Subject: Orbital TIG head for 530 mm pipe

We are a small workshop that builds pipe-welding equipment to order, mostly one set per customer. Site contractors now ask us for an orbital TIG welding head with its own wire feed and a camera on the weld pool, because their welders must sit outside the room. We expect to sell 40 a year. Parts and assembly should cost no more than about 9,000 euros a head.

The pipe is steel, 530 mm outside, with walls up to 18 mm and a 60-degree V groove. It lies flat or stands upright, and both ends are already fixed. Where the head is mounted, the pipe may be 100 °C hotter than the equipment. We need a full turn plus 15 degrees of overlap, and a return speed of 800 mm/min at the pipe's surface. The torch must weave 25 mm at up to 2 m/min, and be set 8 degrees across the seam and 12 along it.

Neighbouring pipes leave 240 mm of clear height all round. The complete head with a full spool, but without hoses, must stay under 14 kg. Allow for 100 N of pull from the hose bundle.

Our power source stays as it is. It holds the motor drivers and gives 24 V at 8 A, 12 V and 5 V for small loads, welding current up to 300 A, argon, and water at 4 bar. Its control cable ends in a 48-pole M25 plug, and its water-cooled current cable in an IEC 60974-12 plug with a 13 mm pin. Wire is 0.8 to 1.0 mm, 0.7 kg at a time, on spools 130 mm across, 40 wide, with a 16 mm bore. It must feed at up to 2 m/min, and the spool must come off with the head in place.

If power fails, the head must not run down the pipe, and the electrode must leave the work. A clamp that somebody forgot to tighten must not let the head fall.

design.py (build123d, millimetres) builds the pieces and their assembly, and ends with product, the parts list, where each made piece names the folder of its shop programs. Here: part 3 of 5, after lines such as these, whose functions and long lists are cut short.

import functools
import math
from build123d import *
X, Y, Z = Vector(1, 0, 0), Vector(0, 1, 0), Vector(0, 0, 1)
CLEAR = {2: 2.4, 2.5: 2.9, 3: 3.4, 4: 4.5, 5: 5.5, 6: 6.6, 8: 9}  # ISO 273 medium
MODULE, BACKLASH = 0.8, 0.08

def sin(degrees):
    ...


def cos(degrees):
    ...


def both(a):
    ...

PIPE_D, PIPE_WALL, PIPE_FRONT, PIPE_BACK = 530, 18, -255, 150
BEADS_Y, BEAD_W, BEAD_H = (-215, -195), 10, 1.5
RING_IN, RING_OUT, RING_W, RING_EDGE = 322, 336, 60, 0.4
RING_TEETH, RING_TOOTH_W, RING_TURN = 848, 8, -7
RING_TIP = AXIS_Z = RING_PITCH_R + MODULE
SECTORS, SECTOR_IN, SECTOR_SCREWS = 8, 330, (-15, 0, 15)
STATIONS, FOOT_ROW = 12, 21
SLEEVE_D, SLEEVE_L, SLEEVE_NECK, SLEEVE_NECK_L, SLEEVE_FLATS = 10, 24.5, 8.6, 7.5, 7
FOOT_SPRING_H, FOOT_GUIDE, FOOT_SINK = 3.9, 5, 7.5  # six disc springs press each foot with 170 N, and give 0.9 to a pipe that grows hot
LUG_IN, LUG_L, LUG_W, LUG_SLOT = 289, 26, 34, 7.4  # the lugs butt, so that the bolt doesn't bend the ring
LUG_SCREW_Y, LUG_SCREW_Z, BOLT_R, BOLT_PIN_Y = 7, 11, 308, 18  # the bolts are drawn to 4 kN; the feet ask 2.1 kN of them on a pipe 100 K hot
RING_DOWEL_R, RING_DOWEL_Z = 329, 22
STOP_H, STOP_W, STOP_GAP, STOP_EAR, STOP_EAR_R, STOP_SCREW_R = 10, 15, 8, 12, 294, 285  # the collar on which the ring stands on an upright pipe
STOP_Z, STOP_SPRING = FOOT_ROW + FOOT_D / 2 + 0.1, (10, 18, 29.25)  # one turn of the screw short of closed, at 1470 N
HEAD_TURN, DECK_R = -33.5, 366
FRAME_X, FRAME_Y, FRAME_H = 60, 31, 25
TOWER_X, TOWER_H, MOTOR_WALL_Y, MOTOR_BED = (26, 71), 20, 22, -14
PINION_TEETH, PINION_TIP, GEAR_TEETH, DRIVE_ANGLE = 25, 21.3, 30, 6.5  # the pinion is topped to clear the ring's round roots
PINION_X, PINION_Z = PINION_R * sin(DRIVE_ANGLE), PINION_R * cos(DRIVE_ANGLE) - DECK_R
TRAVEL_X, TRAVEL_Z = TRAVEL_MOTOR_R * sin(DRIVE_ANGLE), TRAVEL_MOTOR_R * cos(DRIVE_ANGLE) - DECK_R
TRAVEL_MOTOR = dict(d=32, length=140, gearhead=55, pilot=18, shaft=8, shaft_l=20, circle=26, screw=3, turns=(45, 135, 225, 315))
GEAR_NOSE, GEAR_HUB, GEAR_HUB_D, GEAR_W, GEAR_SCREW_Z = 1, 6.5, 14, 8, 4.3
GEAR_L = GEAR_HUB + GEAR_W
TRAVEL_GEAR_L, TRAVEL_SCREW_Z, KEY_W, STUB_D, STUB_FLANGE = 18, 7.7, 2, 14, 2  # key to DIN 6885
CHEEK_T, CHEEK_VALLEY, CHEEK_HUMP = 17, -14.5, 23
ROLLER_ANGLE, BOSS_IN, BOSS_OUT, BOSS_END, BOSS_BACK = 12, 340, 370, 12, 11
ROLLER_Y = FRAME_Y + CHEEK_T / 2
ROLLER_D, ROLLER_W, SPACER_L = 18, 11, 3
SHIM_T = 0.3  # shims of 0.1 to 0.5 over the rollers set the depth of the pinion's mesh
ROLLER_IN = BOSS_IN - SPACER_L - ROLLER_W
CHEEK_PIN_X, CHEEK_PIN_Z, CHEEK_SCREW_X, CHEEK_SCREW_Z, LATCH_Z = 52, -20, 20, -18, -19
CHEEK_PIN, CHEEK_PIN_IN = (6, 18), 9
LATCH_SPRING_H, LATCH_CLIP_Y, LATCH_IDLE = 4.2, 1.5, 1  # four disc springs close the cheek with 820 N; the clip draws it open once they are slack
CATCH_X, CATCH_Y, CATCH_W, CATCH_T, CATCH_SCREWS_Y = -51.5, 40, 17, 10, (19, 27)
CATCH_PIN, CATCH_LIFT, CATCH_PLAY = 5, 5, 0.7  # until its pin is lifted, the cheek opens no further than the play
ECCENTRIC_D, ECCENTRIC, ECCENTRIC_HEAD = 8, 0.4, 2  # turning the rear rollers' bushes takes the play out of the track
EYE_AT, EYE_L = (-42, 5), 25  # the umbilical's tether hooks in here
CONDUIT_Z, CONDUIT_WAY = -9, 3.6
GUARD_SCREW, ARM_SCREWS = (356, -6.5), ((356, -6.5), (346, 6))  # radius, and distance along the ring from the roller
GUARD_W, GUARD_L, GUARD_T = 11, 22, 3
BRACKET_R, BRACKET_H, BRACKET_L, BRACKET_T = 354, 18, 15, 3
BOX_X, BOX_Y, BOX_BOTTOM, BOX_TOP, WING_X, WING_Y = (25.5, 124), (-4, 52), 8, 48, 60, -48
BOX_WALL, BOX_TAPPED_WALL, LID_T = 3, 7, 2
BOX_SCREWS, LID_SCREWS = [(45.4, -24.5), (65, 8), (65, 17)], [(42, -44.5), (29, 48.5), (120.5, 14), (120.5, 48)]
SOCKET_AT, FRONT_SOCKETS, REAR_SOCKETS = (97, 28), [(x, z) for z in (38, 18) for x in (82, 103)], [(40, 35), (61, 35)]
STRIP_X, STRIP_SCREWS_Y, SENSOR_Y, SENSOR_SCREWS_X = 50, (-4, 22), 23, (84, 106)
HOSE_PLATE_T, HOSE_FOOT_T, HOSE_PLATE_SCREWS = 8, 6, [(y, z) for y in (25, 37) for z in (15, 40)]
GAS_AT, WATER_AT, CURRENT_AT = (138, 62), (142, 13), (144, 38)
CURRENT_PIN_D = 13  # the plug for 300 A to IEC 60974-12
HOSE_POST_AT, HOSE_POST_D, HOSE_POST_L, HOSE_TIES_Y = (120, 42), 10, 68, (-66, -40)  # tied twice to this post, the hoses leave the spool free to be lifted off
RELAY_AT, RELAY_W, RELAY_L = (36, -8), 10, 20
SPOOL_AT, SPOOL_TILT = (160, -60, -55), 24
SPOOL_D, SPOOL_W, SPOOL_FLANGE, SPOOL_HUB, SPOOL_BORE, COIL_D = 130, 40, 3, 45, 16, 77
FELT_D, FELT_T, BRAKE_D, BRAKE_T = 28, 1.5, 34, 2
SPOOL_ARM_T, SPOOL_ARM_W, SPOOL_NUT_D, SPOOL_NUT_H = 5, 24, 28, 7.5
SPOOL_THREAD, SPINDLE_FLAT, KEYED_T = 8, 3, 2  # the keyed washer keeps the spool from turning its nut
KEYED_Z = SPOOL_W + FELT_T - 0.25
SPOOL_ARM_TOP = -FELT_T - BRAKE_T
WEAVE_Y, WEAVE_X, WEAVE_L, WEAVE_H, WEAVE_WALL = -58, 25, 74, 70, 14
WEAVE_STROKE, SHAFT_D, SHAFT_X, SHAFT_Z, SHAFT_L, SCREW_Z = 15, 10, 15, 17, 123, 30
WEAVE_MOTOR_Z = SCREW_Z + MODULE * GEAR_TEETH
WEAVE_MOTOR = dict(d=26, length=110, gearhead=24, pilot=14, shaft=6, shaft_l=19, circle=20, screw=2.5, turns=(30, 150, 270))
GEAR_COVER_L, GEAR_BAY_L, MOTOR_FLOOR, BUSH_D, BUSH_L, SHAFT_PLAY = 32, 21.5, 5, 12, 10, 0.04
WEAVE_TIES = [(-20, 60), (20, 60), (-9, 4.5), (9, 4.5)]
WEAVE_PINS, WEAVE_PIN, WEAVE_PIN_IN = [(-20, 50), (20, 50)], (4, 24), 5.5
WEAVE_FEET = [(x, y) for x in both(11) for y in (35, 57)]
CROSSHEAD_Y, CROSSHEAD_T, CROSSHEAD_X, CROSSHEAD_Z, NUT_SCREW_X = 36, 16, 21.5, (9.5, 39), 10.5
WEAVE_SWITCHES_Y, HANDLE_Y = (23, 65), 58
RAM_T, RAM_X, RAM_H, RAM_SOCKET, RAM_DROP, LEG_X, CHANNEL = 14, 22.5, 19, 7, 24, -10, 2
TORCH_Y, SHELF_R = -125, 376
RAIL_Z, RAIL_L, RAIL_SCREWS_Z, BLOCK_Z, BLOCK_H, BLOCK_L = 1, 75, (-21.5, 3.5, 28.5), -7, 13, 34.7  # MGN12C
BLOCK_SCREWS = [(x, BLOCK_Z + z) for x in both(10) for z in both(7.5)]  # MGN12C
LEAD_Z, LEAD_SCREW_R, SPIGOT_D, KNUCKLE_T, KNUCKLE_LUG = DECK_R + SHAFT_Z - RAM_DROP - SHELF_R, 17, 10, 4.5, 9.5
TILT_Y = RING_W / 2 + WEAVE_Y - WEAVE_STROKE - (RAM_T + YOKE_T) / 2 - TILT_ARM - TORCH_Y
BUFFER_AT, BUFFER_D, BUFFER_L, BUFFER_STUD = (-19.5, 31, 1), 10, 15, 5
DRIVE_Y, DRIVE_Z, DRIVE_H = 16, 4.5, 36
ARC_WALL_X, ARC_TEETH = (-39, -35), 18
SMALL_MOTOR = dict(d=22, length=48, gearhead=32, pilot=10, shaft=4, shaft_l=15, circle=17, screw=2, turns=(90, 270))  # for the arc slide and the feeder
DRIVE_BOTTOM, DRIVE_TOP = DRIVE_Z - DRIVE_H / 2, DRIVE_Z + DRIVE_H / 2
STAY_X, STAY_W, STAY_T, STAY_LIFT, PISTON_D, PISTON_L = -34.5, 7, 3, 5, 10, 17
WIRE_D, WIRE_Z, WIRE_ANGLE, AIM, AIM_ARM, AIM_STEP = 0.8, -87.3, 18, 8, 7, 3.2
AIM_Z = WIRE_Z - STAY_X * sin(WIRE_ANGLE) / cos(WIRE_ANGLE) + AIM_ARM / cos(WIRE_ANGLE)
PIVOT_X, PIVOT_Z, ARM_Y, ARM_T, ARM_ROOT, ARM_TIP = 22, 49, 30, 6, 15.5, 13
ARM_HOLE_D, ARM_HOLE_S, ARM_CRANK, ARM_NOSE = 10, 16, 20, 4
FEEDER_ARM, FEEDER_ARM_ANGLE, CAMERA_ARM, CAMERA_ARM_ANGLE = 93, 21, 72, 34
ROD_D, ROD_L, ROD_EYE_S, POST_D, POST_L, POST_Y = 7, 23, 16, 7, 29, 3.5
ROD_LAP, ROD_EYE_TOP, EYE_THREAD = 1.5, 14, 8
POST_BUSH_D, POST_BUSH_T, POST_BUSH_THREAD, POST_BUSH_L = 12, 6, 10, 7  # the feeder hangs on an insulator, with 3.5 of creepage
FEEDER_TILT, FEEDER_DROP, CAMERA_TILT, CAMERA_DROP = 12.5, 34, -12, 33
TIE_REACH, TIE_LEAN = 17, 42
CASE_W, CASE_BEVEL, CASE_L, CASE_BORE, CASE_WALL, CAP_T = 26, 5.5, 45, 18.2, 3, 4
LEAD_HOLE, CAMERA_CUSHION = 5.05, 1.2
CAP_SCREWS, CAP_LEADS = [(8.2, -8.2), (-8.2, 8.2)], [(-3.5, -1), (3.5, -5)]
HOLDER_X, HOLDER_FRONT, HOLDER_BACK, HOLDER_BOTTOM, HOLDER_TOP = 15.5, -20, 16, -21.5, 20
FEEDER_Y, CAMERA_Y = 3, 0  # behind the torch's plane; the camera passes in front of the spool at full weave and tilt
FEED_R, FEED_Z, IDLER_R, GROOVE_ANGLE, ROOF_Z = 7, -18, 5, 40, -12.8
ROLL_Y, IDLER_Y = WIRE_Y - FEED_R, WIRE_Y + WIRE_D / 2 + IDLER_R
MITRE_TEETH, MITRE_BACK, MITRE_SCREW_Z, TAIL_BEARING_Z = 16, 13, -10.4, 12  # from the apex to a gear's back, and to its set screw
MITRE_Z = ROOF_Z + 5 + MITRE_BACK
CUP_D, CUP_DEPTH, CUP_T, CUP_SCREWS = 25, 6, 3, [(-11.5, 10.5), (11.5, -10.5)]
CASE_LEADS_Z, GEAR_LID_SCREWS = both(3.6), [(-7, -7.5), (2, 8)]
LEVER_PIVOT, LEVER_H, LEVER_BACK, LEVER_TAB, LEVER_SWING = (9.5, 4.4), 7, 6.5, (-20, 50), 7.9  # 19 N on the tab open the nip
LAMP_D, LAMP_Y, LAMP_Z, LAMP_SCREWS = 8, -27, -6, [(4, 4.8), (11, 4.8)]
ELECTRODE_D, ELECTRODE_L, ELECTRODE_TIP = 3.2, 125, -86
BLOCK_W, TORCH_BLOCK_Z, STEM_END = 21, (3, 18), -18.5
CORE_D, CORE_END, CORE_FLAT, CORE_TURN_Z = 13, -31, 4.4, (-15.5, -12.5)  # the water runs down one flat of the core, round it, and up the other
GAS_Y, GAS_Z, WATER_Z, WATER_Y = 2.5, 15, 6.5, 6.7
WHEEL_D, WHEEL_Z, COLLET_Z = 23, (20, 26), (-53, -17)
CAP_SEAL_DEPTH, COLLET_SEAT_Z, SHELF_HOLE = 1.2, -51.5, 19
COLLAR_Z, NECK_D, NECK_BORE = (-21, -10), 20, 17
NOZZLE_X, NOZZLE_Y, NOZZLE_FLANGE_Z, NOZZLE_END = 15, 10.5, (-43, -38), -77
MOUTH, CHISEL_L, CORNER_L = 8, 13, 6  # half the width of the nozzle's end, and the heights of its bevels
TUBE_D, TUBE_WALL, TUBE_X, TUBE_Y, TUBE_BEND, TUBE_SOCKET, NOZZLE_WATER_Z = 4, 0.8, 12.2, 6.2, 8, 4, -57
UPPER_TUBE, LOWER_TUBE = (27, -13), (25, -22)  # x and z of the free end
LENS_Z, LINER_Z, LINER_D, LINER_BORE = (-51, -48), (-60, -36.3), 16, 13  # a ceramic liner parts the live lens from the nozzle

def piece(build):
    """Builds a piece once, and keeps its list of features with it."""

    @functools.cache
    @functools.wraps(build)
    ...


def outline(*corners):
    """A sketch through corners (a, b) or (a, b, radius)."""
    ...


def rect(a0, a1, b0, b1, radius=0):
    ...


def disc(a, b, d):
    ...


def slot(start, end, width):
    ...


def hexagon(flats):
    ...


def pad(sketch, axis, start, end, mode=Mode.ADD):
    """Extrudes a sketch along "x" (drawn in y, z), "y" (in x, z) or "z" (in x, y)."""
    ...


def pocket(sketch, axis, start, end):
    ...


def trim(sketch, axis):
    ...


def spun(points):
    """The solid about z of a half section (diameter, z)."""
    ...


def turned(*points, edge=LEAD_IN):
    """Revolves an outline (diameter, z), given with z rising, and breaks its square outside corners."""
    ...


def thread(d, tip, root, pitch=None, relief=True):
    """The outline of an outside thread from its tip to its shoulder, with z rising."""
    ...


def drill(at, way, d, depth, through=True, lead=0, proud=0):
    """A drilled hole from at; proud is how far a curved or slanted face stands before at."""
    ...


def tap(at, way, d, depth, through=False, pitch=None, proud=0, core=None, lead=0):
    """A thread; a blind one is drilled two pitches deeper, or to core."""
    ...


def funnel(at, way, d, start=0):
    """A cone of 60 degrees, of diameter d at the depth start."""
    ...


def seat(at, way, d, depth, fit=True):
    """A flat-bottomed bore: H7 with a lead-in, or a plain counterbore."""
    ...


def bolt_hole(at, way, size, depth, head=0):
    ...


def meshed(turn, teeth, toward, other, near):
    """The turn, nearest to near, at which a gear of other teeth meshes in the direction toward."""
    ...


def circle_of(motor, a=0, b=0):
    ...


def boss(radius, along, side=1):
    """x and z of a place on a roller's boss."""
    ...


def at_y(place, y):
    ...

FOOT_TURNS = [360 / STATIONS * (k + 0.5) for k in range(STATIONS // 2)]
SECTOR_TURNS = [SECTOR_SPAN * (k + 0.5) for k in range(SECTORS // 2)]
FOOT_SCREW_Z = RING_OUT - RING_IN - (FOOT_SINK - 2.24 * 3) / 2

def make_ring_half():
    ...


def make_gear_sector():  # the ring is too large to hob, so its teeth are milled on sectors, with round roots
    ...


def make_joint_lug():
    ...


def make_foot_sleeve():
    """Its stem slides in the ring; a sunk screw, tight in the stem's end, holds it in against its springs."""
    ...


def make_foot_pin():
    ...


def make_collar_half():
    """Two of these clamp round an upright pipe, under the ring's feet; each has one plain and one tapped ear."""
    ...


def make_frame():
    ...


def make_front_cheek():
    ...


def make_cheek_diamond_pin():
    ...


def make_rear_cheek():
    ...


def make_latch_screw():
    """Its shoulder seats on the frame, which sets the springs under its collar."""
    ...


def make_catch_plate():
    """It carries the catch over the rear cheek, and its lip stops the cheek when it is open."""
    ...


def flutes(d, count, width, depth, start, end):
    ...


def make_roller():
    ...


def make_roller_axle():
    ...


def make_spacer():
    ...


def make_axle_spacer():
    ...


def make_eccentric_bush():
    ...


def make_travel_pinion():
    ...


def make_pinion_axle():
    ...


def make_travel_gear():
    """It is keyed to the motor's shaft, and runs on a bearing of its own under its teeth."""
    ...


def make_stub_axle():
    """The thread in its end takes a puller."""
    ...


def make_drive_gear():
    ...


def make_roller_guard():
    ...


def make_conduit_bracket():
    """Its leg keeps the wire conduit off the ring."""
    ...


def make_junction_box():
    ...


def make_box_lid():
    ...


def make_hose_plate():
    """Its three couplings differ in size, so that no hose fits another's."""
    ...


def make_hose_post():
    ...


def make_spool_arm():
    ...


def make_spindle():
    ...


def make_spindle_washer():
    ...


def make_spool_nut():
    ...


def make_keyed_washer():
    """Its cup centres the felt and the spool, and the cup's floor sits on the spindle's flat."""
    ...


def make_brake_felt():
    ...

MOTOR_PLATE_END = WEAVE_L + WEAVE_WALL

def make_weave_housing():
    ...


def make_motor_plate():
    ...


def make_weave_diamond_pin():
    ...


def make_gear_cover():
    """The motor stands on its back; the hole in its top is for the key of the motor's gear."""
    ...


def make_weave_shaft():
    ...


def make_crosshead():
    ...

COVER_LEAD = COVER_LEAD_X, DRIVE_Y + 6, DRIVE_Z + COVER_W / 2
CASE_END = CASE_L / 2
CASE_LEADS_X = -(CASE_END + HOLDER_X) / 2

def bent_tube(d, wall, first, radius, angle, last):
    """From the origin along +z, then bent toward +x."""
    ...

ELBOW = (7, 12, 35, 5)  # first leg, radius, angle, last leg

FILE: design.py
@piece
def make_nozzle():
    (low, high), end, top = NOZZLE_FLANGE_Z, NOZZLE_END, COLLAR_Z[0]
    with BuildPart() as nozzle:
        pad(rect(*both(NOZZLE_X), *both(NOZZLE_Y), 2.5), "z", end, low)
        for axis, half, height, radius in (("y", NOZZLE_X, CORNER_L, 4), ("x", NOZZLE_Y, CHISEL_L, 0)):
            side = [(MOUTH, end), (half, end + height, radius), (half, low)]
            trim(outline(*side, *[(-a, *rest) for a, *rest in side[::-1]]), axis)
        pad(rect(*both(NOZZLE_X + 0.5), *both(NOZZLE_Y + 1), 3), "z", low, high)
        pad(disc(0, 0, NECK_D), "z", high, top)
        drill((0, 0, end), Z, LINER_BORE, 20)  # the gas runs from lens to mouth without a step, 2 m/s at 15 l/min
        seat((0, 0, top), -Z, LINER_D, top - LINER_Z[0], fit=False)
        seat((0, 0, top), -Z, NECK_BORE, 15.5)
        pocket(slot((0, top + 2), (0, top - 12), 1.6), "y", 5, NECK_D)
        for y in both(TUBE_Y):
            drill((TUBE_X, y, high), -Z, 3, high - NOZZLE_WATER_Z, through=False)
            seat((TUBE_X, y, high), -Z, TUBE_D + 0.1, TUBE_SOCKET, fit=False)
        drill((TUBE_X - 0.7, NOZZLE_Y, NOZZLE_WATER_Z), -Y, 3, NOZZLE_Y + TUBE_Y, through=False)
    return nozzle.part


TUBE_FOOT = NOZZLE_FLANGE_Z[1] - TUBE_SOCKET


def cooling_tube(x, z):
    bent_tube(TUBE_D, TUBE_WALL, z - TUBE_FOOT - TUBE_BEND, TUBE_BEND, 90, x - TUBE_X - TUBE_BEND)


@piece
def make_upper_tube():
    with BuildPart() as tube:
        cooling_tube(*UPPER_TUBE)
    return tube.part


@piece
def make_lower_tube():
    with BuildPart() as tube:
        cooling_tube(*LOWER_TUBE)
    return tube.part


TAIL_L, LINK_D, LINK_NECK = 9, 6, 28.5
BARBS = [(5.6, 1), (4.4, 1), (4.4, 3), (5.4, 3), (4.4, 5.4), (4.4, 6), (5.4, 6), (4.2, TAIL_L)]


@piece
def make_hose_tail():
    with BuildPart() as tail:
        turned((5.6, -TUBE_SOCKET), *BARBS, edge=0.1)
        drill((0, 0, -TUBE_SOCKET), Z, 2.4, TAIL_L + TUBE_SOCKET)
        seat((0, 0, -TUBE_SOCKET), Z, TUBE_D + 0.1, TUBE_SOCKET, fit=False)
    return tail.part


@piece
def make_link_nipple():
    """Its neck carries the barbs past both unions, so that the crimping die closes all round the ferrule."""
    foot = -LINK_NECK - 4
    with BuildPart() as part:
        turned((4.44, foot), (4.44, -LINK_NECK), (LINK_D, -LINK_NECK), (LINK_D, -4), (5.6, -3), *BARBS, edge=0.1)
        drill((0, 0, foot), Z, 2.8, 24, through=False)
        drill((0, 0, TAIL_L), -Z, 2.4, 18)
    return part.part


@piece
def make_collet_body():
    top, lens = CORE_END + 7, LENS_Z[1]
    with BuildPart() as body:
        turned((7, -57), *thread(9, -53, lens, pitch=0.5), (9.8, lens), (11, lens + 1.5), (11, CORE_END - 4), (12.5, CORE_END - 4), (12.5, CORE_END), *thread(10, top, CORE_END, pitch=1), edge=0.15)
        for side in both(1):
            pocket(rect(side * 4.5, side * 7, -7, 7), "z", -45, -38)  # for a spanner
        drill((0, 0, top), -Z, 6, top - COLLET_SEAT_Z, through=False)
        funnel((0, 0, top), -Z, 6, top - COLLET_SEAT_Z)
        drill((0, 0, -57), Z, ELECTRODE_D + 0.1, 6)
        drill((4.5, 0, -41.5), -X, 2.5, 9)
    return body.part


@piece
def make_clamp_wheel():
    low, high = WHEEL_Z
    with BuildPart() as wheel:
        turned((5.8, COLLET_Z[1]), (5.8, 4.4), *thread(7, 4.5, 12.7, pitch=0.75)[1:-2], (6, 11.5), (6, 16.5), (8, 16.5), (8, low), (WHEEL_D, low), (WHEEL_D, high))
        tap((0, 0, high), -Z, 6, 7.4, pitch=0.75, core=8.4)
        seat((0, 0, high), -Z, 8.5, CAP_SEAL_DEPTH, fit=False)
        drill((0, 0, high), -Z, 4.2, high - COLLET_Z[1])
        for z in (GAS_Z, -2):
            drill((3, 0, z), -X, 2.2, 6)  # gas way
        flutes(WHEEL_D, 8, 6, 1.2, low, high)
    return wheel.part


@piece
def make_back_cap():
    with BuildPart() as cap:
        turned(*thread(6, -6.2, 0, pitch=0.75), (10.5, 0), (10.5, 5), (9.2, 5), (6.8, 30.5), (5.8, 32), (4, 32.5))
        drill((0, 0, -6.2), Z, 3.4, 29.5, through=False)
        flutes(10.5, 12, 2, 0.45, 0, 5)
    return cap.part


# ---------------------------------------------------------------- bought parts

HEADS = {2: (3.8, 1.5), 2.5: (4.5, 2), 3: (5.5, 2.5), 4: (7, 3), 5: (8.5, 4), 6: (10, 5), 8: (13, 6)}  # ISO 4762: head and key
NUTS = {5: 8, 6: 10, 8: 13}  # across flats


def shank(d, length):
    return [(0.76 * d, -length), (d, 0.12 * d - length)]


def shape(*points):
    add(spun([(0, points[0][1]), *points, (0, points[-1][1])]))


def bore(d, start, end, x=0, y=0):
    pocket(disc(x, y, d), "z", start, end)


@piece
def make_cap_screw(d, length):
    head, key = HEADS[d]
    with BuildPart() as screw:
        shape(*shank(d, length), (d, 0), (head, 0), (head, 0.9 * d), (0.91 * head, d))
        pocket(hexagon(key), "z", 0.45 * d, d)
    return screw.part


@piece
def make_hex_screw(d, length):
    """To ISO 4017. It takes a spanner from the side, where the ram leaves no room for a key."""
    flats, height = NUTS[d], 0.7 * d
    with BuildPart() as screw:
        shape(*shank(d, length), (d, 0), (flats, 0), (1.16 * flats, 0.1 * d), (1.16 * flats, height - 0.1 * d), (flats, height))
        trim(hexagon(flats), "z")
    return screw.part


@piece
def make_button_screw(d, length):
    with BuildPart() as screw:
        shape(*shank(d, length), (d, 0), (1.9 * d, 0), (1.9 * d, 0.08 * d), (1.72 * d, 0.22 * d), (0.8 * d, 0.55 * d))
        pocket(hexagon(0.62 * d), "z", 0.22 * d, d)
    return screw.part


@piece
def make_sunk_screw(d, length):
    with BuildPart() as screw:
        shape(*shank(d, length), (d, -0.62 * d), (2.24 * d, 0))
        pocket(hexagon(0.62 * d), "z", -0.44 * d, 0)
    return screw.part


@piece
def make_set_screw(d, length):
    with BuildPart() as screw:
        shape(*shank(d, length), (d, 0))
        pocket(hexagon(d / 2), "z", -0.39 * length, 0)
    return screw.part


@piece
def make_slotted_screw():
    with BuildPart() as screw:
        shape(*shank(4, 12), (4, 0), (8, 0), (8, 1.5), (6.6, 2.4))
        pocket(rect(-0.6, 0.6, -5, 5), "z", 1.2, 3)
    return screw.part


LEVER_SHOULDER = ROOF_Z - FEED_Z + LEVER_H / 2 + 0.1


@piece
def make_shoulder_screw():
    with BuildPart() as screw:
        shape(*shank(3, LEVER_SHOULDER + 4.5), (3, -LEVER_SHOULDER), (3.96, -LEVER_SHOULDER), (3.96, 0), (6.5, 0), (6.5, 2))
        pocket(hexagon(2), "z", 0.6, 2)
    return screw.part


@piece
def make_dowel(d, length):
    with BuildPart() as pin:
        shape((0.8 * d, 0), (d, 0.1 * d), (d, length - 0.1 * d), (0.8 * d, length))
    return pin.part


@piece
def make_nut(d, height, collar=0):
    flats = NUTS[d]
    with BuildPart() as nut:
        shape((flats, 0), (1.16 * flats, 0.1 * d), (1.16 * flats, height - 0.1 * d), (flats, height), (0.94 * flats, height), (0.8 * flats, height + collar))
        trim(hexagon(flats), "z")
        bore(d, 0, height + collar)
    return nut.part


@piece
def make_lock_nut(d, pitch, flats, height):
    """The thin nut that is sold with a switch."""
    with BuildPart() as nut:
        pad(hexagon(flats), "z", 0, height)
        tap((0, 0, 0), Z, d, height, through=True, pitch=pitch)
    return nut.part


@piece
def make_collar_nut():
    with BuildPart() as nut:
        pad(hexagon(10), "z", 3, 9)
        shape((14, 0), (14, 2.5), (13, 3))
        tap((0, 0, 0), Z, 6, 9, through=True)
    return nut.part


@piece
def make_disc_springs(inside, outside, t, count, height):
    """A stack of an even number, face to face and back to back, as fitted."""
    step = height / count
    dish = step - t
    rim = [p for k in range(1, count, 2) for p in ((outside, k * step - dish), (inside + 1, k * step), (outside, k * step + dish))]
    hole_side = [p for k in range(count, -1, -2) for p in ((inside, k * step + dish), (outside - 1, k * step), (inside, k * step - dish))]
    with BuildPart() as stack:
        add(spun([(outside, 0), *rim, (outside, height), *hole_side[1:-1]]))
    return stack.part


@piece
def make_e_clip():
    with BuildPart() as clip:
        pad(disc(0, 0, 12).cut(disc(0, 0, 6), rect(0, 7, -2.6, 2.6)), "z", 0, 0.7)
    return clip.part


@piece
def make_catch():
    with BuildPart() as body:
        shape(*thread(10, -CATCH_T, 0, pitch=1, relief=False), (10, 8))
        pad(hexagon(12), "z", 0, 5)
        bore(CATCH_PIN + 0.06, -CATCH_T, 8)
    return body.part


@piece
def make_catch_pin():
    with BuildPart() as pin:
        shape((CATCH_PIN - 1, -CATCH_T - 6), (CATCH_PIN, -CATCH_T - 5.5), (CATCH_PIN, 8), (11, 8), (11, 16), (19, 19), (19, 22), (14, 24))
    return pin.part


@piece
def make_stay_plunger():
    with BuildPart() as plunger:
        shape((0.6, 0), (2, 0.3), (2.6, 0.7), *thread(5, 0.7, 12.7, relief=False))
        pocket(hexagon(2.5), "z", 10.5, 12.7)
    return plunger.part


@piece
def make_handle():
    with BuildPart() as handle:
        shape(*thread(8, -14, 0, relief=False), (16, 0), (13, 8), (12, 30))
        pad(disc(0, 30.5, 13), "y", -33, 33)
    return handle.part


@piece
def make_ring(inside, outside, height):
    """A washer, bush, wiper or coil."""
    with BuildPart() as ring:
        add(spun([(inside, 0), (outside, 0), (outside, height), (inside, height)]))
    return ring.part


BEARINGS = {695: (5, 7.6, 13, 4), 696: (6, 8.9, 15, 5), 623: (3, 5.2, 10, 4), 683: (3, 4.3, 7, 3)}  # bore, inner ring, outside, width


@piece
def make_inner_ring(size):
    d, inner, _, w = BEARINGS[size]
    with BuildPart() as ring:
        add(spun([(d + 0.4, 0), (inner, 0), (inner, w), (d + 0.4, w), (d, w - 0.2), (d, 0.2)]))
    return ring.part


@piece
def make_outer_ring(size):
    _, inner, d, w = BEARINGS[size]
    with BuildPart() as ring:
        add(spun([(inner + 0.1, 0.1), (d - 2.4, 0.1), (d - 2.4, 0), (d - 0.6, 0), (d, 0.3), (d, w - 0.3), (d - 0.6, w), (d - 2.4, w), (d - 2.4, w - 0.1), (inner + 0.1, w - 0.1)]))
    return ring.part


@piece
def make_pipe():
    inner = PIPE_D - 2 * PIPE_WALL
    beads = [p for y in BEADS_Y for p in ((PIPE_D, y - BEAD_W / 2), (PIPE_D + 2 * BEAD_H, y - BEAD_W / 6), (PIPE_D + 2 * BEAD_H, y + BEAD_W / 6), (PIPE_D, y + BEAD_W / 2))]
    with BuildPart() as pipe:
        add(spun([(inner, PIPE_FRONT), (PIPE_D - 6, PIPE_FRONT), (PIPE_D, PIPE_FRONT + 2), *beads, (PIPE_D, PIPE_BACK), (inner, PIPE_BACK)]))
    return pipe.part

@piece
def make_eye_bolt(length):
    with BuildPart() as bolt:
        shape(*shank(6, length), (6, 0))
        pad(disc(0, 0, 14), "y", -3.5, 3.5)
        pocket(disc(0, 0, 6.05), "y", -4, 4)
    return bolt.part


MOTORS = {"travel": TRAVEL_MOTOR, "weave": WEAVE_MOTOR, "small": SMALL_MOTOR}


@piece
def make_motor(axis):
    """Gearhead and motor, with what is built onto its tail, behind the face z = 0."""
    m = MOTORS[axis]
    d, length, head = m["d"], m["length"], m["gearhead"]
    with BuildPart() as motor:
        shape((d - 4, -length), (d - 2, 1 - length), (d - 2, -head), (d, -head), (d, 0), (m["pilot"] - 0.02, 0), (m["pilot"] - 0.02, 1.5))
        bore(m["shaft"] + 0.06, -10, 2)
        for x, y in circle_of(m):
            tap((x, y, 0), -Z, m["screw"], 6)
    return motor.part


@piece
def make_motor_shaft(axis):
    """The travel motor's has a key, the others a flat."""
    d, end = MOTORS[axis]["shaft"], MOTORS[axis]["shaft_l"]
    with BuildPart() as shaft:
        shape((d - 0.01, -9.9), (d - 0.01, end - 0.3), (d - 0.6, end))
        if axis == "travel":
            pad(rect(0, d / 2 + 0.8, *both(KEY_W / 2 - 0.005)), "z", end - 11, end - 1)
        else:
            pocket(rect(d / 2 - 0.5, d, -d, d), "z", 4, end)
    return shaft.part


MITRE_TOOTH = [(0.65, -1.3), (0.67, -0.5), (0.58, 0), (0.43, 0.4), (0.23, MODULE)]  # half its width at heights over the pitch cone, at the heel


@piece
def make_mitre_gear():
    """Its origin lies at the apex of its cone."""
    heel, toe, root = MODULE * MITRE_TEETH / 2 / sin(45), 2 / 3, 1.25 * MODULE
    d, z = 2 * (heel - root) * sin(45), -(heel + root) * cos(45)
    with BuildPart() as wheel:
        shape((8.8, -MITRE_BACK), (8.8, z - 0.8), (d - 1.6, z - 0.8), (d, z), (d * toe, z * toe), (d * toe - 1, z * toe - 0.5))
        for a in (360 * k / MITRE_TEETH for k in range(MITRE_TEETH)):
            along = Vector(cos(a), sin(a), -1).normalized()
            flank = [(side * w, h) for side in both(1) for w, h in MITRE_TOOTH[::side]]
            loft([Plane(along * heel * k, x_dir=(-sin(a), cos(a), 0), z_dir=along).location * outline(*[(w * k, h * k) for w, h in flank]) for k in (1, toe)], ruled=True)
        bore(4, -MITRE_BACK, 0)
        tap((4.4, 0, MITRE_SCREW_Z), -X, 2.5, 3, through=True)
    return wheel.part


SCREW_START, SCREW_GEAR_END = 17, MOTOR_PLATE_END + GEAR_L
NUT_FLANGE_T = 3.5


@piece
def make_ball_screw():
    with BuildPart() as screw:
        shape((7, SCREW_START), (8, SCREW_START + 0.5), (8, WEAVE_L), (5.99, WEAVE_L), (5.99, SCREW_GEAR_END - 0.5), *thread(5, SCREW_GEAR_END + 4, SCREW_GEAR_END - 0.5, relief=False))
        pocket(rect(2.5, 6, -6, 6), "z", MOTOR_PLATE_END + 1.5, SCREW_GEAR_END)
    return screw.part


@piece
def make_ball_nut():
    with BuildPart() as nut:
        shape((13.4, -CROSSHEAD_T), (13.98, 0.3 - CROSSHEAD_T), (13.98, 0), (27, 0), (27, NUT_FLANGE_T))
        trim(rect(-14, 14, -9, 9), "z")
        bore(8.06, -CROSSHEAD_T, NUT_FLANGE_T)
        for x in both(NUT_SCREW_X):
            bore(CLEAR[3], 0, NUT_FLANGE_T, x)
    return nut.part


def rail_section(play):
    half = [(6, 0), (6, 4.5), (5, 5.5), (6, 6.5), (6, 8)]
    half = [(x + play, y + play * (y == 8)) for x, y in half]
    return outline(*half, *[(-x, y) for x, y in half[::-1]])


@piece
def make_rail():
    with BuildPart() as rail:
        pad(rail_section(0), "z", RAIL_Z - RAIL_L / 2, RAIL_Z + RAIL_L / 2)
        for z in RAIL_SCREWS_Z:
            bolt_hole((0, 8, z), -Y, 3, 8, head=4.5)
    return rail.part


@piece
def make_rail_block():
    with BuildPart() as block:
        pad(rect(-13.5, 13.5, 3, BLOCK_H), "z", BLOCK_Z - BLOCK_L / 2, BLOCK_Z + BLOCK_L / 2)
        pocket(rail_section(0.04), "z", -BLOCK_L, BLOCK_L)
        for x, z in BLOCK_SCREWS:
            tap((x, BLOCK_H, z), -Y, 3, 3.5)
    return block.part


@piece
def make_buffer():
    with BuildPart() as buffer:
        shape((BUFFER_D - 1, -BUFFER_L), (BUFFER_D, 0.5 - BUFFER_L), (BUFFER_D, 0), *thread(4, BUFFER_STUD, 0, relief=False))
    return buffer.part


@piece
def make_brake_relay():
    with BuildPart() as relay:
        pad(rect(*both(RELAY_W / 2), *both(RELAY_L / 2), 0.5), "z", 0, RELAY_W)
    return relay.part


SWITCH_L, ARC_SWITCH_L, SWITCH_NUT = 18, 25, (5, 0.5, 7, 2.5)


@piece
def make_limit_switch(length):
    with BuildPart() as switch:
        shape(*thread(5, 0, length, pitch=0.5, relief=False))
    return switch.part


@piece
def make_lead_bush(lead, hole_d):
    with BuildPart() as bush:
        shape((hole_d + 0.25, -3), (hole_d + 0.25, 0), (hole_d + 1.8, 0), (hole_d + 1, 2))
        bore(lead, -3, 2)
    return bush.part


@piece
def make_elbow_boot():
    with BuildPart() as boot:
        shape((6.5, -3), (6.5, 1), (4.5, 4))
        bore(4.8, -3, 0)
        bore(3, 0, 4)
    return boot.part


SOCKET_TAILS, LEAD_SOCKET_TAILS, LEAD_SOCKET_L, LEAD_PLUG_L = 20, 14, 11, 38


@piece
def make_socket():
    with BuildPart() as socket:
        shape((20, -SOCKET_TAILS), (20, -BOX_TAPPED_WALL - 1), *thread(25, -BOX_TAPPED_WALL - 1, 0, pitch=1.5, relief=False), (32, 0), (32, 3), (28, 3), (28, 20))
        bore(24, 6, 20)
        pad(rect(-1, 1, 10.5, 12.5), "z", 6, 19)
    return socket.part


@piece
def make_lead_socket():
    with BuildPart() as socket:
        shape((9, -LEAD_SOCKET_TAILS), (9, -BOX_TAPPED_WALL), *thread(14, -BOX_TAPPED_WALL, 0, pitch=1, relief=False), (15, 0), (15, LEAD_SOCKET_L))
        pad(hexagon(16), "z", 0, 3)
        tap((0, 0, LEAD_SOCKET_L), -Z, 12, 8, through=True, pitch=1)
    return socket.part


@piece
def make_lead_plug():
    with BuildPart() as plug:
        shape(*thread(12, -6.5, 0, pitch=1, relief=False), (15, 0), (15, 11), (13, 11), (13, 12), (14.5, 12), (14.5, LEAD_PLUG_L - 8), (11, LEAD_PLUG_L))
    return plug.part


@piece
def make_feed_plug():
    with BuildPart() as plug:
        pad(rect(-6.5, 6.5, -5.5, 5.5, 1), "x", -5, 0)
    return plug.part


SENSOR_H = 10


@piece
def make_inclinometer():
    start, end = SENSOR_SCREWS_X
    with BuildPart() as sensor:
        pad(rect(start - 4, end + 4, -5, 7, 2), "z", 0, SENSOR_H)
        for x in SENSOR_SCREWS_X:
            tap((x, 0, 0), Z, 3, 7)
    return sensor.part


STRIP_H = 7.5


@piece
def make_terminal_strip():
    start, end = STRIP_SCREWS_Y
    with BuildPart() as strip:
        pad(rect(-5, 5, start - 4, end + 4), "z", 0, STRIP_H)
        for y in STRIP_SCREWS_Y:
            bore(CLEAR[2.5], 0, STRIP_H, 0, y)
        for k in range(8):
            for x in both(2.5):
                bore(1.8, 4, STRIP_H, x, start + 4.25 + 2.5 * k)
    return strip.part


COUPLING_TAIL = 26


@piece
def make_coupling(size, way):
    """A quick coupling, with a tail for a hose of 4 x 7. The hose is crimped on at the bench, and passes through the plate's thread."""
    tail = [(d, TAIL_L - COUPLING_TAIL - z) for d, z in BARBS[::-1]]
    with BuildPart() as coupling:
        shape(*tail, (BARBS[0][0], -9), *thread(size, -9, 0, pitch=1, relief=False), (size + 2, 0), (size + 2, 10), (size + 4, 10), (size + 4, 2.4 * size))
        pad(hexagon(size + 4), "z", 0, 5)
        bore(3, -COUPLING_TAIL, 0)
        bore(way, 0, 2.4 * size)
    return coupling.part


@piece
def make_current_socket():
    """Its contact lies deep in an insulating shell, which runs on over the cable's end."""
    with BuildPart() as socket:
        shape((12, -COUPLING_TAIL), (16, -10), *thread(20, -10, 0, pitch=1.5, relief=False), (26, 0), (26, 6), (23, 7), (22, 32))
        bore(4, -COUPLING_TAIL, 32)
        bore(CURRENT_PIN_D, 12, 32)
    return socket.part


@piece
def make_crimp_ferrule():
    with BuildPart() as ferrule:
        add(spun([(5.56, -1), (6.8, -1), (7.8, 0.5), (7.8, TAIL_L), (7.2, TAIL_L), (7.2, 1), (5.56, 1)]))
    return ferrule.part


@piece
def make_spool():
    inner = SPOOL_W - SPOOL_FLANGE
    with BuildPart() as spool:
        shape((SPOOL_D, 0), (SPOOL_D, SPOOL_FLANGE), (SPOOL_HUB, SPOOL_FLANGE), (SPOOL_HUB, inner), (SPOOL_D, inner), (SPOOL_D, SPOOL_W))
        bore(SPOOL_BORE, 0, SPOOL_W)
    return spool.part


@piece
def make_filler_wire():
    with BuildPart() as wire:
        shape((WIRE_D, -2 * HOLDER_X), (WIRE_D, HOLDER_X + 5))
    return wire.part


@piece
def make_camera():
    with BuildPart() as camera:
        shape((11, -2), (11, 0), (CASE_BORE - 0.2, 0), (CASE_BORE - 0.2, CASE_L - CASE_WALL - CAMERA_CUSHION))
        bore(8, -2, -1)
    return camera.part


@piece
def make_lamp():
    with BuildPart() as lamp:
        shape(*thread(LAMP_D, -8.5, 0, pitch=1, relief=False), (9.6, 0), (9.6, 7), (6, 8), (5, 10))
    return lamp.part


@piece
def make_union(flats, length, size, depth, tail, way):
    """The nut and tail on a hose's end, with the cone that seals."""
    with BuildPart() as union:
        pad(hexagon(flats), "z", 0, length)
        shape((tail, length), (tail, length + 8))
        tap((0, 0, 0), Z, size, depth + 0.5, through=True, pitch=0.75)
        shape((way + 0.4, depth - (size - 2.4 - way) / 2 / math.tan(math.radians(30))), (size - 2, depth), (size - 2, length))
        bore(way, 0, length + 8)
    return union.part


@piece
def make_hose_clip():
    with BuildPart() as clip:
        shape((NECK_D + 1.4, -3), (NECK_D + 1.4, 3))
        pad(rect(-19.5, -9, -3.6, 3.6, 2.5), "y", -6, 7)
        pad(hexagon(7).moved(Pos(-16, 0)), "y", -11, -6)
        pocket(rect(-16.5, -15.5, -4, 4), "y", -11, -9.5)
        pocket(rect(-18, -14, -0.5, 0.5), "y", -11, -9.5)
        pad(disc(-16, 0, 8.4), "y", -7, -6)
        bore(NECK_D, -4, 4)
        with BuildSketch() as notches:
            with PolarLocations(NECK_D / 2 + 0.7, 12, -160, 110):
                Rectangle(0.6, 0.7)
        pocket(notches.sketch, "z", -1.8, 1.8)
    return clip.part


@piece
def make_gas_lens():
    with BuildPart() as lens:
        shape(*[(LINER_BORE - 0.2, z) for z in LENS_Z])
        tap((0, 0, LENS_Z[1]), -Z, 9, LENS_Z[1] - LENS_Z[0], through=True, pitch=0.5)
        for a in range(0, 360, 20):
            bore(1.2, *LENS_Z, 5.55 * cos(a), 5.55 * sin(a))
    return lens.part


@piece
def make_collet():
    low, high = COLLET_Z
    with BuildPart() as collet:
        shape(*[(d, COLLET_SEAT_Z - (6 - d) / 2 / math.tan(math.radians(30))) for d in (3.7, 4.9)], (4.9, high - 4), (6, high - 4), (6, high))
        bore(ELECTRODE_D, low - 1, high)
        pocket(rect(-0.3, 0.3, -4, 4), "z", low - 1, low + 12)
    return collet.part


@piece
def make_electrode():
    with BuildPart() as electrode:
        shape((0.4, 0), (ELECTRODE_D, 7), (ELECTRODE_D, ELECTRODE_L))
    return electrode.part


@piece
def make_o_ring(inside, cord):
    with BuildPart() as ring:
        Torus((inside + cord) / 2, cord / 2)
    return ring.part


@piece
def make_cable_tie(reach, small, large):
    """A loop in y and z round two circles, the larger at z = reach."""
    with BuildPart() as tie:
        for grow, mode in ((0.8, Mode.ADD), (0, Mode.SUBTRACT)):
            a, b, lean = small + grow, large + grow, math.degrees(math.asin((large - small) / reach))
            sides = outline(*[(s * r * cos(lean), z - r * sin(lean)) for s, r, z in ((1, a, 0), (1, b, reach), (-1, b, reach), (-1, a, 0))])
            pad(sides.fuse(disc(0, 0, 2 * a), disc(0, reach, 2 * b)), "x", -1.25, 1.25, mode)
        pad(rect(-large - 3.6, -large - 0.3, reach - 2, reach + 2), "x", -2.2, 2.2)
    return tie.part


# ---------------------------------------------------------------- places


def out(at, way, x=None):
    """A place whose +z points along way."""
    return Plane(at, z_dir=way, x_dir=x).location


def into(at, way, x=None):
    """The place of a screw that is driven along way."""
    return out(at, -Vector(way), x)


FRONT, REAR = Rot(90, 0, 0), Rot(90, 0, 0) * Rot(0, 180, 0)
PIPE = Pos(0, 0, AXIS_Z)
RING = PIPE * Pos(0, RING_W / 2, 0) * Rot(0, RING_TURN, 0) * FRONT
HALVES = [RING, RING * Rot(0, 0, 180)]
GEAR_SECTORS = [half * Rot(0, 0, a - 90) for half in HALVES for a in SECTOR_TURNS]
LUGS = [half * side for half in HALVES for side in (Rot(0, 0, 0), Rot(0, 180, 0))]
FEET = [half * Rot(0, 0, a) * Pos(RING_IN, 0, z) * Rot(0, 90, 0) for half in HALVES for a in FOOT_TURNS for z in both(FOOT_ROW)]
STOP_HALVES = [half * Pos(0, 0, STOP_Z) for half in HALVES]
STOP_SCREWS = [at * out((STOP_SCREW_R, STOP_GAP / 2 + STOP_EAR, STOP_W / 2), Y) for at in STOP_HALVES]

CAR = PIPE * Rot(0, HEAD_TURN, 0) * Pos(0, RING_W / 2, DECK_R)
CHEEK_Y = FRAME_Y + CHEEK_T
ROLLERS = [CAR * Pos(0, y, -DECK_R) * Rot(0, a, 0) * Pos(0, 0, ROLLER_IN) for y in both(ROLLER_Y) for a in both(ROLLER_ANGLE)]
PINION_TURN = meshed(HEAD_TURN - RING_TURN + 180 / RING_TEETH, RING_TEETH, 90 - DRIVE_ANGLE, PINION_TEETH, 0)
GEAR_TURN = meshed(PINION_TURN, PINION_TEETH, 90 - DRIVE_ANGLE, GEAR_TEETH, 0)
PINION = CAR * Pos(PINION_X, ROLLER_W / 2, PINION_Z) * FRONT * Rot(0, 0, PINION_TURN)
WHEELS = ROLLERS + [PINION]
AXLE_TOP = BOSS_OUT - ROLLER_IN
TRAVEL = CAR * Pos(TRAVEL_X, MOTOR_WALL_Y, TRAVEL_Z) * FRONT
TRAVEL_GEAR = TRAVEL * Pos(0, 0, MOTOR_WALL_Y + GEAR_W / 2 - TRAVEL_GEAR_L) * Rot(0, 0, GEAR_TURN)
LATCH = CAR * out((0, FRAME_Y, LATCH_Z), Y, Z)
CATCH = CAR * Pos(CATCH_X, CATCH_Y, CATCH_T)
GUARD = CAR * Pos(at_y(boss(*GUARD_SCREW, -1), -CHEEK_Y)) * Rot(0, -ROLLER_ANGLE, 0) * FRONT
BRACKET = CAR * Pos(at_y(boss(BRACKET_R, BOSS_END, -1), -CHEEK_Y)) * Rot(0, -ROLLER_ANGLE, 0)
BOX_FLOOR, BOX_WELL = TOWER_H + BOX_WALL, BOX_BOTTOM + 2
LEAD_SOCKETS = [CAR * Pos(at_y(place, BOX_Y[0])) * FRONT for place in FRONT_SOCKETS] + [CAR * Pos(at_y(place, BOX_Y[1])) * REAR for place in REAR_SOCKETS]
MAIN_SOCKET, GAS_IN, WATER_OUT, CURRENT_IN = [CAR * Pos(at_y(place, BOX_Y[1])) * REAR for place in (SOCKET_AT, GAS_AT, WATER_AT, CURRENT_AT)]
SPOOL = CAR * Pos(SPOOL_AT) * Rot(0, SPOOL_TILT, 0)

WEAVE = CAR * Pos(0, WEAVE_Y, 0)
BALL_SCREW = WEAVE * Pos(0, 0, SCREW_Z) * REAR
WEAVE_DRIVE = WEAVE * Pos(0, MOTOR_PLATE_END + GEAR_BAY_L + MOTOR_FLOOR, WEAVE_MOTOR_Z) * FRONT
WEAVE_TURN = Rot(0, 0, meshed(0, GEAR_TEETH, 90, GEAR_TEETH, 90))
GEARS = [BALL_SCREW * Pos(0, 0, MOTOR_PLATE_END), WEAVE_DRIVE * Pos(0, 0, GEAR_BAY_L + MOTOR_FLOOR - GEAR_HUB - GEAR_L) * WEAVE_TURN]
NUT_Y = CROSSHEAD_Y + CROSSHEAD_T

ARC = PIPE * Rot(0, HEAD_TURN, 0) * Pos(0, TORCH_Y, SHELF_R)
WRIST = ARC * Pos(0, TILT_Y, LEAD_Z)
ARC_DRIVE = ARC * out((ARC_WALL_X[0], DRIVE_Y, DRIVE_Z), X, Y)
ARC_PINION = ARC_DRIVE * Pos(0, 0, ARC_WALL_X[1] - ARC_WALL_X[0] + 0.5)
KNOB = ARC * Pos(STAY_X, 0, DRIVE_TOP)
STAY, STAY_BUSH = ARC * Pos(STAY_X, 0, AIM_Z), ARC * Pos(STAY_X, 0, DRIVE_BOTTOM)
HOLDER = STAY * Rot(0, WIRE_ANGLE, 0)
GUIDE = HOLDER * Pos(0, 0, -AIM_ARM) * Rot(0, 90, 0)


def outrigger(side, length, angle, tilt, drop, depth, insulator=0):
    """The places of an arm, its rod, rod eye, post eye and post, and the block that hangs there."""
    along, nose = Vector(side * cos(angle), 0, -sin(angle)), Vector(side * cos(angle + ARM_CRANK), 0, -sin(angle + ARM_CRANK))
    root = Vector(side * PIVOT_X, ARM_Y, PIVOT_Z)
    rod = root + along * length - Y * ROD_LAP
    eye = rod + nose * ROD_EYE_S
    return dict(
        arm=ARC * out(root + Y * (ARM_T / 2), Y * -side, along),
        rod=ARC * out(rod, nose, Y.cross(nose)),
        rod_eye=ARC * out(eye, -Y, nose),
        post_eye=ARC * out((eye.X, POST_Y, eye.Z), -Y, Vector(cos(tilt), 0, -sin(tilt)) * side),
        post=ARC * Pos(eye.X, POST_Y, eye.Z) * Rot(0, tilt, 0) * Pos(0, 0, HOLDER_TOP + insulator - drop),
        block=ARC * Pos(eye.X, depth, eye.Z) * Rot(0, tilt, 0) * Pos(0, 0, -drop),
    )


SIDES = LEFT, RIGHT = outrigger(-1, FEEDER_ARM, FEEDER_ARM_ANGLE, FEEDER_TILT, FEEDER_DROP, FEEDER_Y, POST_BUSH_T), outrigger(1, CAMERA_ARM, CAMERA_ARM_ANGLE, CAMERA_TILT, CAMERA_DROP, CAMERA_Y)
FEED, CAMERA = LEFT["block"], RIGHT["block"]
CAPS = [FEED * out((-CASE_END, 0, 0), -X, -Y), CAMERA * out((CASE_END, 0, 0), X, Y)]
ELBOWS = [FEED * out((-CASE_END, y, z), -X, Z) for y, z in CAP_LEADS]
BOOTS = [at * Pos(ELBOW[1], 0, ELBOW[0]) * Rot(0, ELBOW[2], 0) * Pos(-ELBOW[1], 0, ELBOW[3]) for at in ELBOWS]
LEAD_BUSHES = [FEED * out((CASE_LEADS_X, CASE_W / 2, z), Y) for z in CASE_LEADS_Z] + [CAPS[1] * Pos(-y, z, CAP_T) for y, z in CAP_LEADS]
MOTOR_BUSH = ARC * Pos(COVER_LEAD)
ROLL_SHAFT = FEED * Pos(0, ROLL_Y, 0) * Rot(0, 0, 180)
ROLL = ROLL_SHAFT * Pos(0, 0, FEED_Z)
FEED_DRIVE = FEED * Pos(0, HOLDER_BACK - CUP_DEPTH, MITRE_Z) * FRONT
FEED_TURN = Rot(0, 0, 180 / MITRE_TEETH)
MITRES = [ROLL_SHAFT * Pos(0, 0, MITRE_Z), FEED_DRIVE * FEED_TURN * Pos(0, 0, HOLDER_BACK - CUP_DEPTH - ROLL_Y)]
IDLER = FEED * Pos(0, IDLER_Y, FEED_Z - 2)
TAILS = [ARC * out((UPPER_TUBE[0], -TUBE_Y, UPPER_TUBE[1]), X), ARC * out((LOWER_TUBE[0], TUBE_Y, LOWER_TUBE[1]), X)]
GAS = ARC * out((BLOCK_W / 2, GAS_Y, GAS_Z), X, Y)
WATER = ARC * out((BLOCK_W / 2, -WATER_Y, WATER_Z), X, Y)
LINK = ARC * out((BLOCK_W / 2 + LINK_NECK, WATER_Y, WATER_Z), X, Y)
FERRULES = [*TAILS, LINK, *[at * out((0, 0, TAIL_L - COUPLING_TAIL), -Z) for at in (GAS_IN, WATER_OUT)]]
TIES = [
    LEFT["arm"] * Pos(ARM_HOLE_S, 6.3, 0) * Rot(TIE_LEAN - 90, 0, 0),
    RIGHT["arm"] * Pos(ARM_HOLE_S - 1.5, 0, 0) * Rot(0, 0, 25) * Pos(0, 6.8, 0) * Rot(-TIE_LEAN - 90, 0, 0),
]

if __name__ == "__main__":
    assembly = Compound(children=[
        PIPE * Rot(-90, 0, 0) * make_pipe(),  # Pipe-1
        *[at * make_ring_half() for at in HALVES],  # Ring half
        *[at * make_gear_sector() for at in GEAR_SECTORS],  # Gear sector
        *[at * Rot(0, 0, a) * into((0, RING_IN + 0.03, 0), Y) * make_sunk_screw(3, 12) for at in GEAR_SECTORS for a in SECTOR_SCREWS],  # Sector screw
        *[at * make_foot_sleeve() for at in FEET],  # Foot sleeve
        *[at * Pos(0, 0, -FOOT_SPRING_H) * make_disc_springs(5.2, 10, 0.5, 6, FOOT_SPRING_H) for at in FEET],  # Foot springs
        *[at * Pos(0, 0, FOOT_SCREW_Z) * make_sunk_screw(3, 10) for at in FEET],  # Foot screw
        *[at * Pos(0, 0, PIPE_D / 2 - RING_IN) * Rot(0, 0, 90) * make_foot_pin() for at in FEET],  # Foot pin
        *[at * Pos(0, 0, -SLEEVE_L - 2.5) * make_nut(5, 2.5) for at in FEET],  # Foot nut
        *[at * Pos(LUG_IN, 0, 0) * make_joint_lug() for at in LUGS],  # Joint lug
        *[at * into((LUG_IN, LUG_SCREW_Y, z), X) * make_cap_screw(5, 40) for at in LUGS for z in both(LUG_SCREW_Z)],  # Lug screw
        *[at * out((RING_DOWEL_R, -7, z), Y) * make_dowel(5, 14) for at in HALVES for z in both(RING_DOWEL_Z)],  # Ring dowel
        *[at * Pos(BOLT_R, BOLT_PIN_Y, -16) * make_dowel(6, 32) for at in HALVES],  # Hinge pin
        *[at * out((BOLT_R, BOLT_PIN_Y, 0), Y, X) * make_eye_bolt(55) for at in HALVES],  # Swing bolt
        *[at * out((BOLT_R, -LUG_L, 0), -Y) * make_collar_nut() for at in HALVES],  # Ring nut
        *[at * make_collar_half() for at in STOP_HALVES],  # Collar half
        *[at * make_ring(*STOP_SPRING) for at in STOP_SCREWS],  # Collar spring
        *[at * Pos(0, 0, STOP_SPRING[2]) * make_ring(8.4, 16, 1.6) for at in STOP_SCREWS],  # Collar washer
        *[at * Pos(0, 0, STOP_SPRING[2] + 1.6) * make_cap_screw(8, 65) for at in STOP_SCREWS],  # Collar screw

        CAR * make_frame(),  # Frame-1
        CAR * Pos(0, -CHEEK_Y, 0) * make_front_cheek(),  # Front cheek-1
        CAR * Pos(0, FRAME_Y, 0) * make_rear_cheek(),  # Rear cheek-1
        CAR * out((-CHEEK_PIN_X, CHEEK_PIN_IN - FRAME_Y, CHEEK_PIN_Z), -Y) * make_dowel(*CHEEK_PIN),  # Cheek dowel-1
        CAR * out((CHEEK_PIN_X, CHEEK_PIN_IN - FRAME_Y, CHEEK_PIN_Z), -Y, X) * make_cheek_diamond_pin(),  # Cheek diamond pin-1
        *[CAR * out((x, FRAME_Y - CHEEK_PIN_IN, CHEEK_PIN_Z), Y) * make_dowel(6, 24) for x in both(CHEEK_PIN_X)],  # Guide pin
        *[CAR * into((x, 5 - CHEEK_Y, CHEEK_SCREW_Z), Y) * make_cap_screw(5, 20) for x in both(CHEEK_SCREW_X)],  # Cheek screw
        LATCH * Pos(0, 0, CHEEK_T) * make_disc_springs(8.2, 16, 0.9, 4, LATCH_SPRING_H),  # Latch springs-1
        LATCH * Pos(0, 0, CHEEK_T + LATCH_SPRING_H) * make_latch_screw(),  # Latch screw-1
        LATCH * Pos(0, 0, LATCH_CLIP_Y) * make_e_clip(),  # Latch clip-1
        CAR * Pos(CATCH_X, 0, 0) * make_catch_plate(),  # Catch plate-1
        *[CAR * Pos(CATCH_X, y, CATCH_T) * make_cap_screw(4, 20) for y in CATCH_SCREWS_Y],  # Catch screw
        CATCH * make_catch(),  # Catch-1
        CATCH * make_catch_pin(),  # Catch pin-1
        CAR * into((0, -FRAME_Y - 3 - 12, CONDUIT_Z), Y) * make_set_screw(4, 12),  # Conduit screw-1
        CAR * Pos(*EYE_AT, EYE_L - 10) * make_eye_bolt(EYE_L),  # Tether eye-1
        CAR * Pos(*EYE_AT, 0) * make_nut(6, 3),  # Tether nut-1
        *[at * make_roller() for at in ROLLERS],  # Roller
        *[at * make_roller_axle() for at in ROLLERS],  # Roller axle
        *[at * Pos(0, 0, AXLE_TOP) * make_ring(5.3, 10, 1) for at in ROLLERS[:2]],  # Axle washer
        *[at * Rot(0, 0, a) * Pos(-ECCENTRIC, 0, AXLE_TOP) * make_eccentric_bush() for at, a in zip(ROLLERS[2:], (180, 0))],  # Eccentric bush
        *[at * Pos(0, 0, AXLE_TOP + z) * make_nut(5, 4.7, 1.5) for at, z in zip(ROLLERS, (1, 1, ECCENTRIC_HEAD, ECCENTRIC_HEAD))],  # Axle nut
        *[at * Pos(0, 0, z) * make_inner_ring(695) for at in WHEELS for z in (0, ROLLER_W - 4)],  # Wheel bearing inner
        *[at * Pos(0, 0, z) * make_outer_ring(695) for at in WHEELS for z in (0, ROLLER_W - 4)],  # Wheel bearing outer
        *[at * Pos(0, 0, 4) * make_spacer() for at in WHEELS],  # Spacer
        PINION * Pos(0, 0, -SPACER_L) * make_spacer(),  # Spacer-6
        *[at * Pos(0, 0, ROLLER_W) * make_axle_spacer() for at in ROLLERS],  # Axle spacer
        *[at * Pos(0, 0, ROLLER_W + SPACER_L - SHIM_T) * make_ring(5, 10, SHIM_T) for at in ROLLERS],  # Axle shim
        PINION * make_travel_pinion(),  # Travel pinion-1
        PINION * Pos(0, 0, ROLLER_W) * make_pinion_axle(),  # Pinion axle-1
        TRAVEL_GEAR * make_travel_gear(),  # Travel gear-1
        TRAVEL_GEAR * into((0, TRAVEL_MOTOR["shaft"] / 2 + 4, TRAVEL_SCREW_Z), -Y) * make_set_screw(4, 4),  # Key set screw-1
        TRAVEL_GEAR * Pos(0, 0, TRAVEL_GEAR_L - 5) * make_inner_ring(696),  # Gear bearing inner-1
        TRAVEL_GEAR * Pos(0, 0, TRAVEL_GEAR_L - 5) * make_outer_ring(696),  # Gear bearing outer-1
        TRAVEL_GEAR * Pos(0, 0, TRAVEL_GEAR_L) * make_stub_axle(),  # Stub axle-1
        *[at * make_drive_gear() for at in GEARS],  # Drive gear
        *[at * into((6.5, 0, GEAR_SCREW_Z), -X) * make_set_screw(4, 4) for at in GEARS],  # Gear set screw
        TRAVEL * make_motor("travel"),  # Travel motor-1
        TRAVEL * Rot(0, 0, GEAR_TURN) * make_motor_shaft("travel"),  # Travel motor shaft-1
        *[TRAVEL * Pos(x, y, 3.3) * make_cap_screw(3, 8) for x, y in circle_of(TRAVEL_MOTOR)],  # Travel motor screw
        GUARD * make_roller_guard(),  # Roller guard-1
        GUARD * Pos(0, 0, GUARD_T) * make_cap_screw(4, 10),  # Guard screw-1
        BRACKET * make_conduit_bracket(),  # Conduit bracket-1
        BRACKET * into((-BRACKET_T, CHEEK_T / 2 - 2, 0), X) * make_cap_screw(3, 8),  # Bracket screw-1

        CAR * make_junction_box(),  # Junction box-1
        CAR * Pos(0, 0, BOX_TOP) * make_box_lid(),  # Box lid-1
        *[CAR * Pos(x, y, BOX_FLOOR) * make_cap_screw(4, 10) for x, y in BOX_SCREWS],  # Box screw
        *[CAR * Pos(x, y, BOX_TOP + LID_T) * make_button_screw(3, 8) for x, y in LID_SCREWS],  # Lid screw
        CAR * Pos(STRIP_X, 0, BOX_FLOOR) * make_terminal_strip(),  # Terminal strip-1
        *[CAR * Pos(STRIP_X, y, BOX_FLOOR + STRIP_H) * make_cap_screw(2.5, 10) for y in STRIP_SCREWS_Y],  # Strip screw
        CAR * Pos(*RELAY_AT, BOX_FLOOR) * make_brake_relay(),  # Brake relay-1
        CAR * Pos(0, SENSOR_Y, BOX_WELL) * make_inclinometer(),  # Inclinometer-1
        *[CAR * into((x, SENSOR_Y, BOX_BOTTOM + 0.05), Z) * make_sunk_screw(3, 8) for x in SENSOR_SCREWS_X],  # Sensor screw
        *[at * make_lead_socket() for at in LEAD_SOCKETS],  # Lead socket
        *[at * Pos(0, 0, LEAD_SOCKET_L) * make_lead_plug() for at in LEAD_SOCKETS],  # Lead plug
        MAIN_SOCKET * make_socket(),  # Socket-1
        CAR * make_hose_plate(),  # Hose plate-1

        *[CAR * into((BOX_X[1] + HOSE_FOOT_T, y, z), -X) * make_cap_screw(4, 12) for y, z in HOSE_PLATE_SCREWS],  # Hose plate screw
        GAS_IN * make_coupling(10, 3),  # Coupling-1
        WATER_OUT * make_coupling(12, 4),  # Water coupling-1
        CURRENT_IN * make_current_socket(),  # Current socket-1
        CAR * Pos(at_y(HOSE_POST_AT, BOX_Y[0])) * FRONT * make_hose_post(),  # Hose post-1

        SPOOL * make_spool_arm(),  # Spool arm-1
        *[CAR * into(at_y(boss(*place), 6 - CHEEK_Y - SPOOL_ARM_W), Y) * make_cap_screw(4, 25) for place in ARM_SCREWS],  # Spool arm screw
        SPOOL * make_spindle(),  # Spindle-1
        SPOOL * Pos(0, 0, SPOOL_ARM_TOP - SPOOL_ARM_T - 3) * make_spindle_washer(),  # Spindle washer-1
        SPOOL * into((0, 0, SPOOL_ARM_TOP - SPOOL_ARM_T - 3), Z) * make_cap_screw(5, 12),  # Spindle screw-1
        *[SPOOL * Pos(0, 0, z) * make_brake_felt() for z in (-FELT_T, SPOOL_W)],  # Brake felt
        SPOOL * make_spool(),  # Spool-1
        SPOOL * Pos(0, 0, SPOOL_FLANGE) * make_ring(SPOOL_HUB, COIL_D, SPOOL_W - 2 * SPOOL_FLANGE),  # Wire coil-1
        SPOOL * Pos(0, 0, KEYED_Z) * make_keyed_washer(),  # Keyed washer-1
        SPOOL * Pos(0, 0, KEYED_Z + KEYED_T) * make_spool_nut(),  # Spool nut-1

        WEAVE * make_weave_housing(),  # Weave housing-1
        WEAVE * Pos(0, WEAVE_L, 0) * make_motor_plate(),  # Motor plate-1
        WEAVE * Pos(0, MOTOR_PLATE_END, 0) * make_gear_cover(),  # Gear cover-1
        WEAVE * Pos(0, HANDLE_Y, WEAVE_H) * make_handle(),  # Handle-1
        *[WEAVE * into((x, y, 6 - FRAME_H), Z) * make_cap_screw(4, 25) for x, y in WEAVE_FEET],  # Weave foot screw
        *[WEAVE * into(at_y(place, MOTOR_PLATE_END + GEAR_COVER_L), -Y) * make_cap_screw(4, 55) for place in WEAVE_TIES],  # Weave tie screw
        WEAVE * out(at_y(WEAVE_PINS[0], WEAVE_L - WEAVE_PIN_IN), Y) * make_dowel(*WEAVE_PIN),  # Weave dowel-1
        WEAVE * out(at_y(WEAVE_PINS[1], WEAVE_L - WEAVE_PIN_IN), Y, X) * make_weave_diamond_pin(),  # Weave diamond pin-1
        *[WEAVE * out((x, y, SHAFT_Z), Y) * make_ring(SHAFT_D, BUSH_D + 0.03, BUSH_L) for y in (3, WEAVE_L + 2) for x in both(SHAFT_X)],  # Shaft bush
        *[WEAVE * out((x, 0, SHAFT_Z), Y) * make_ring(SHAFT_D, 16.15, 3) for x in both(SHAFT_X)],  # Wiper
        *[WEAVE * out((x, -WEAVE_STROKE - RAM_SOCKET, SHAFT_Z), Y) * make_weave_shaft() for x in both(SHAFT_X)],  # Weave shaft
        WEAVE * Pos(0, CROSSHEAD_Y, 0) * make_crosshead(),  # Crosshead-1
        *[WEAVE * Pos(x, CROSSHEAD_Y + 4, SHAFT_Z + SHAFT_D / 2 + 6) * make_set_screw(4, 6) for x in both(SHAFT_X)],  # Shaft set screw
        WEAVE * out((0, WEAVE_WALL + WEAVE_STROKE, SHAFT_Z - 2), Y) * make_dowel(4, 16),  # Weave stop-1
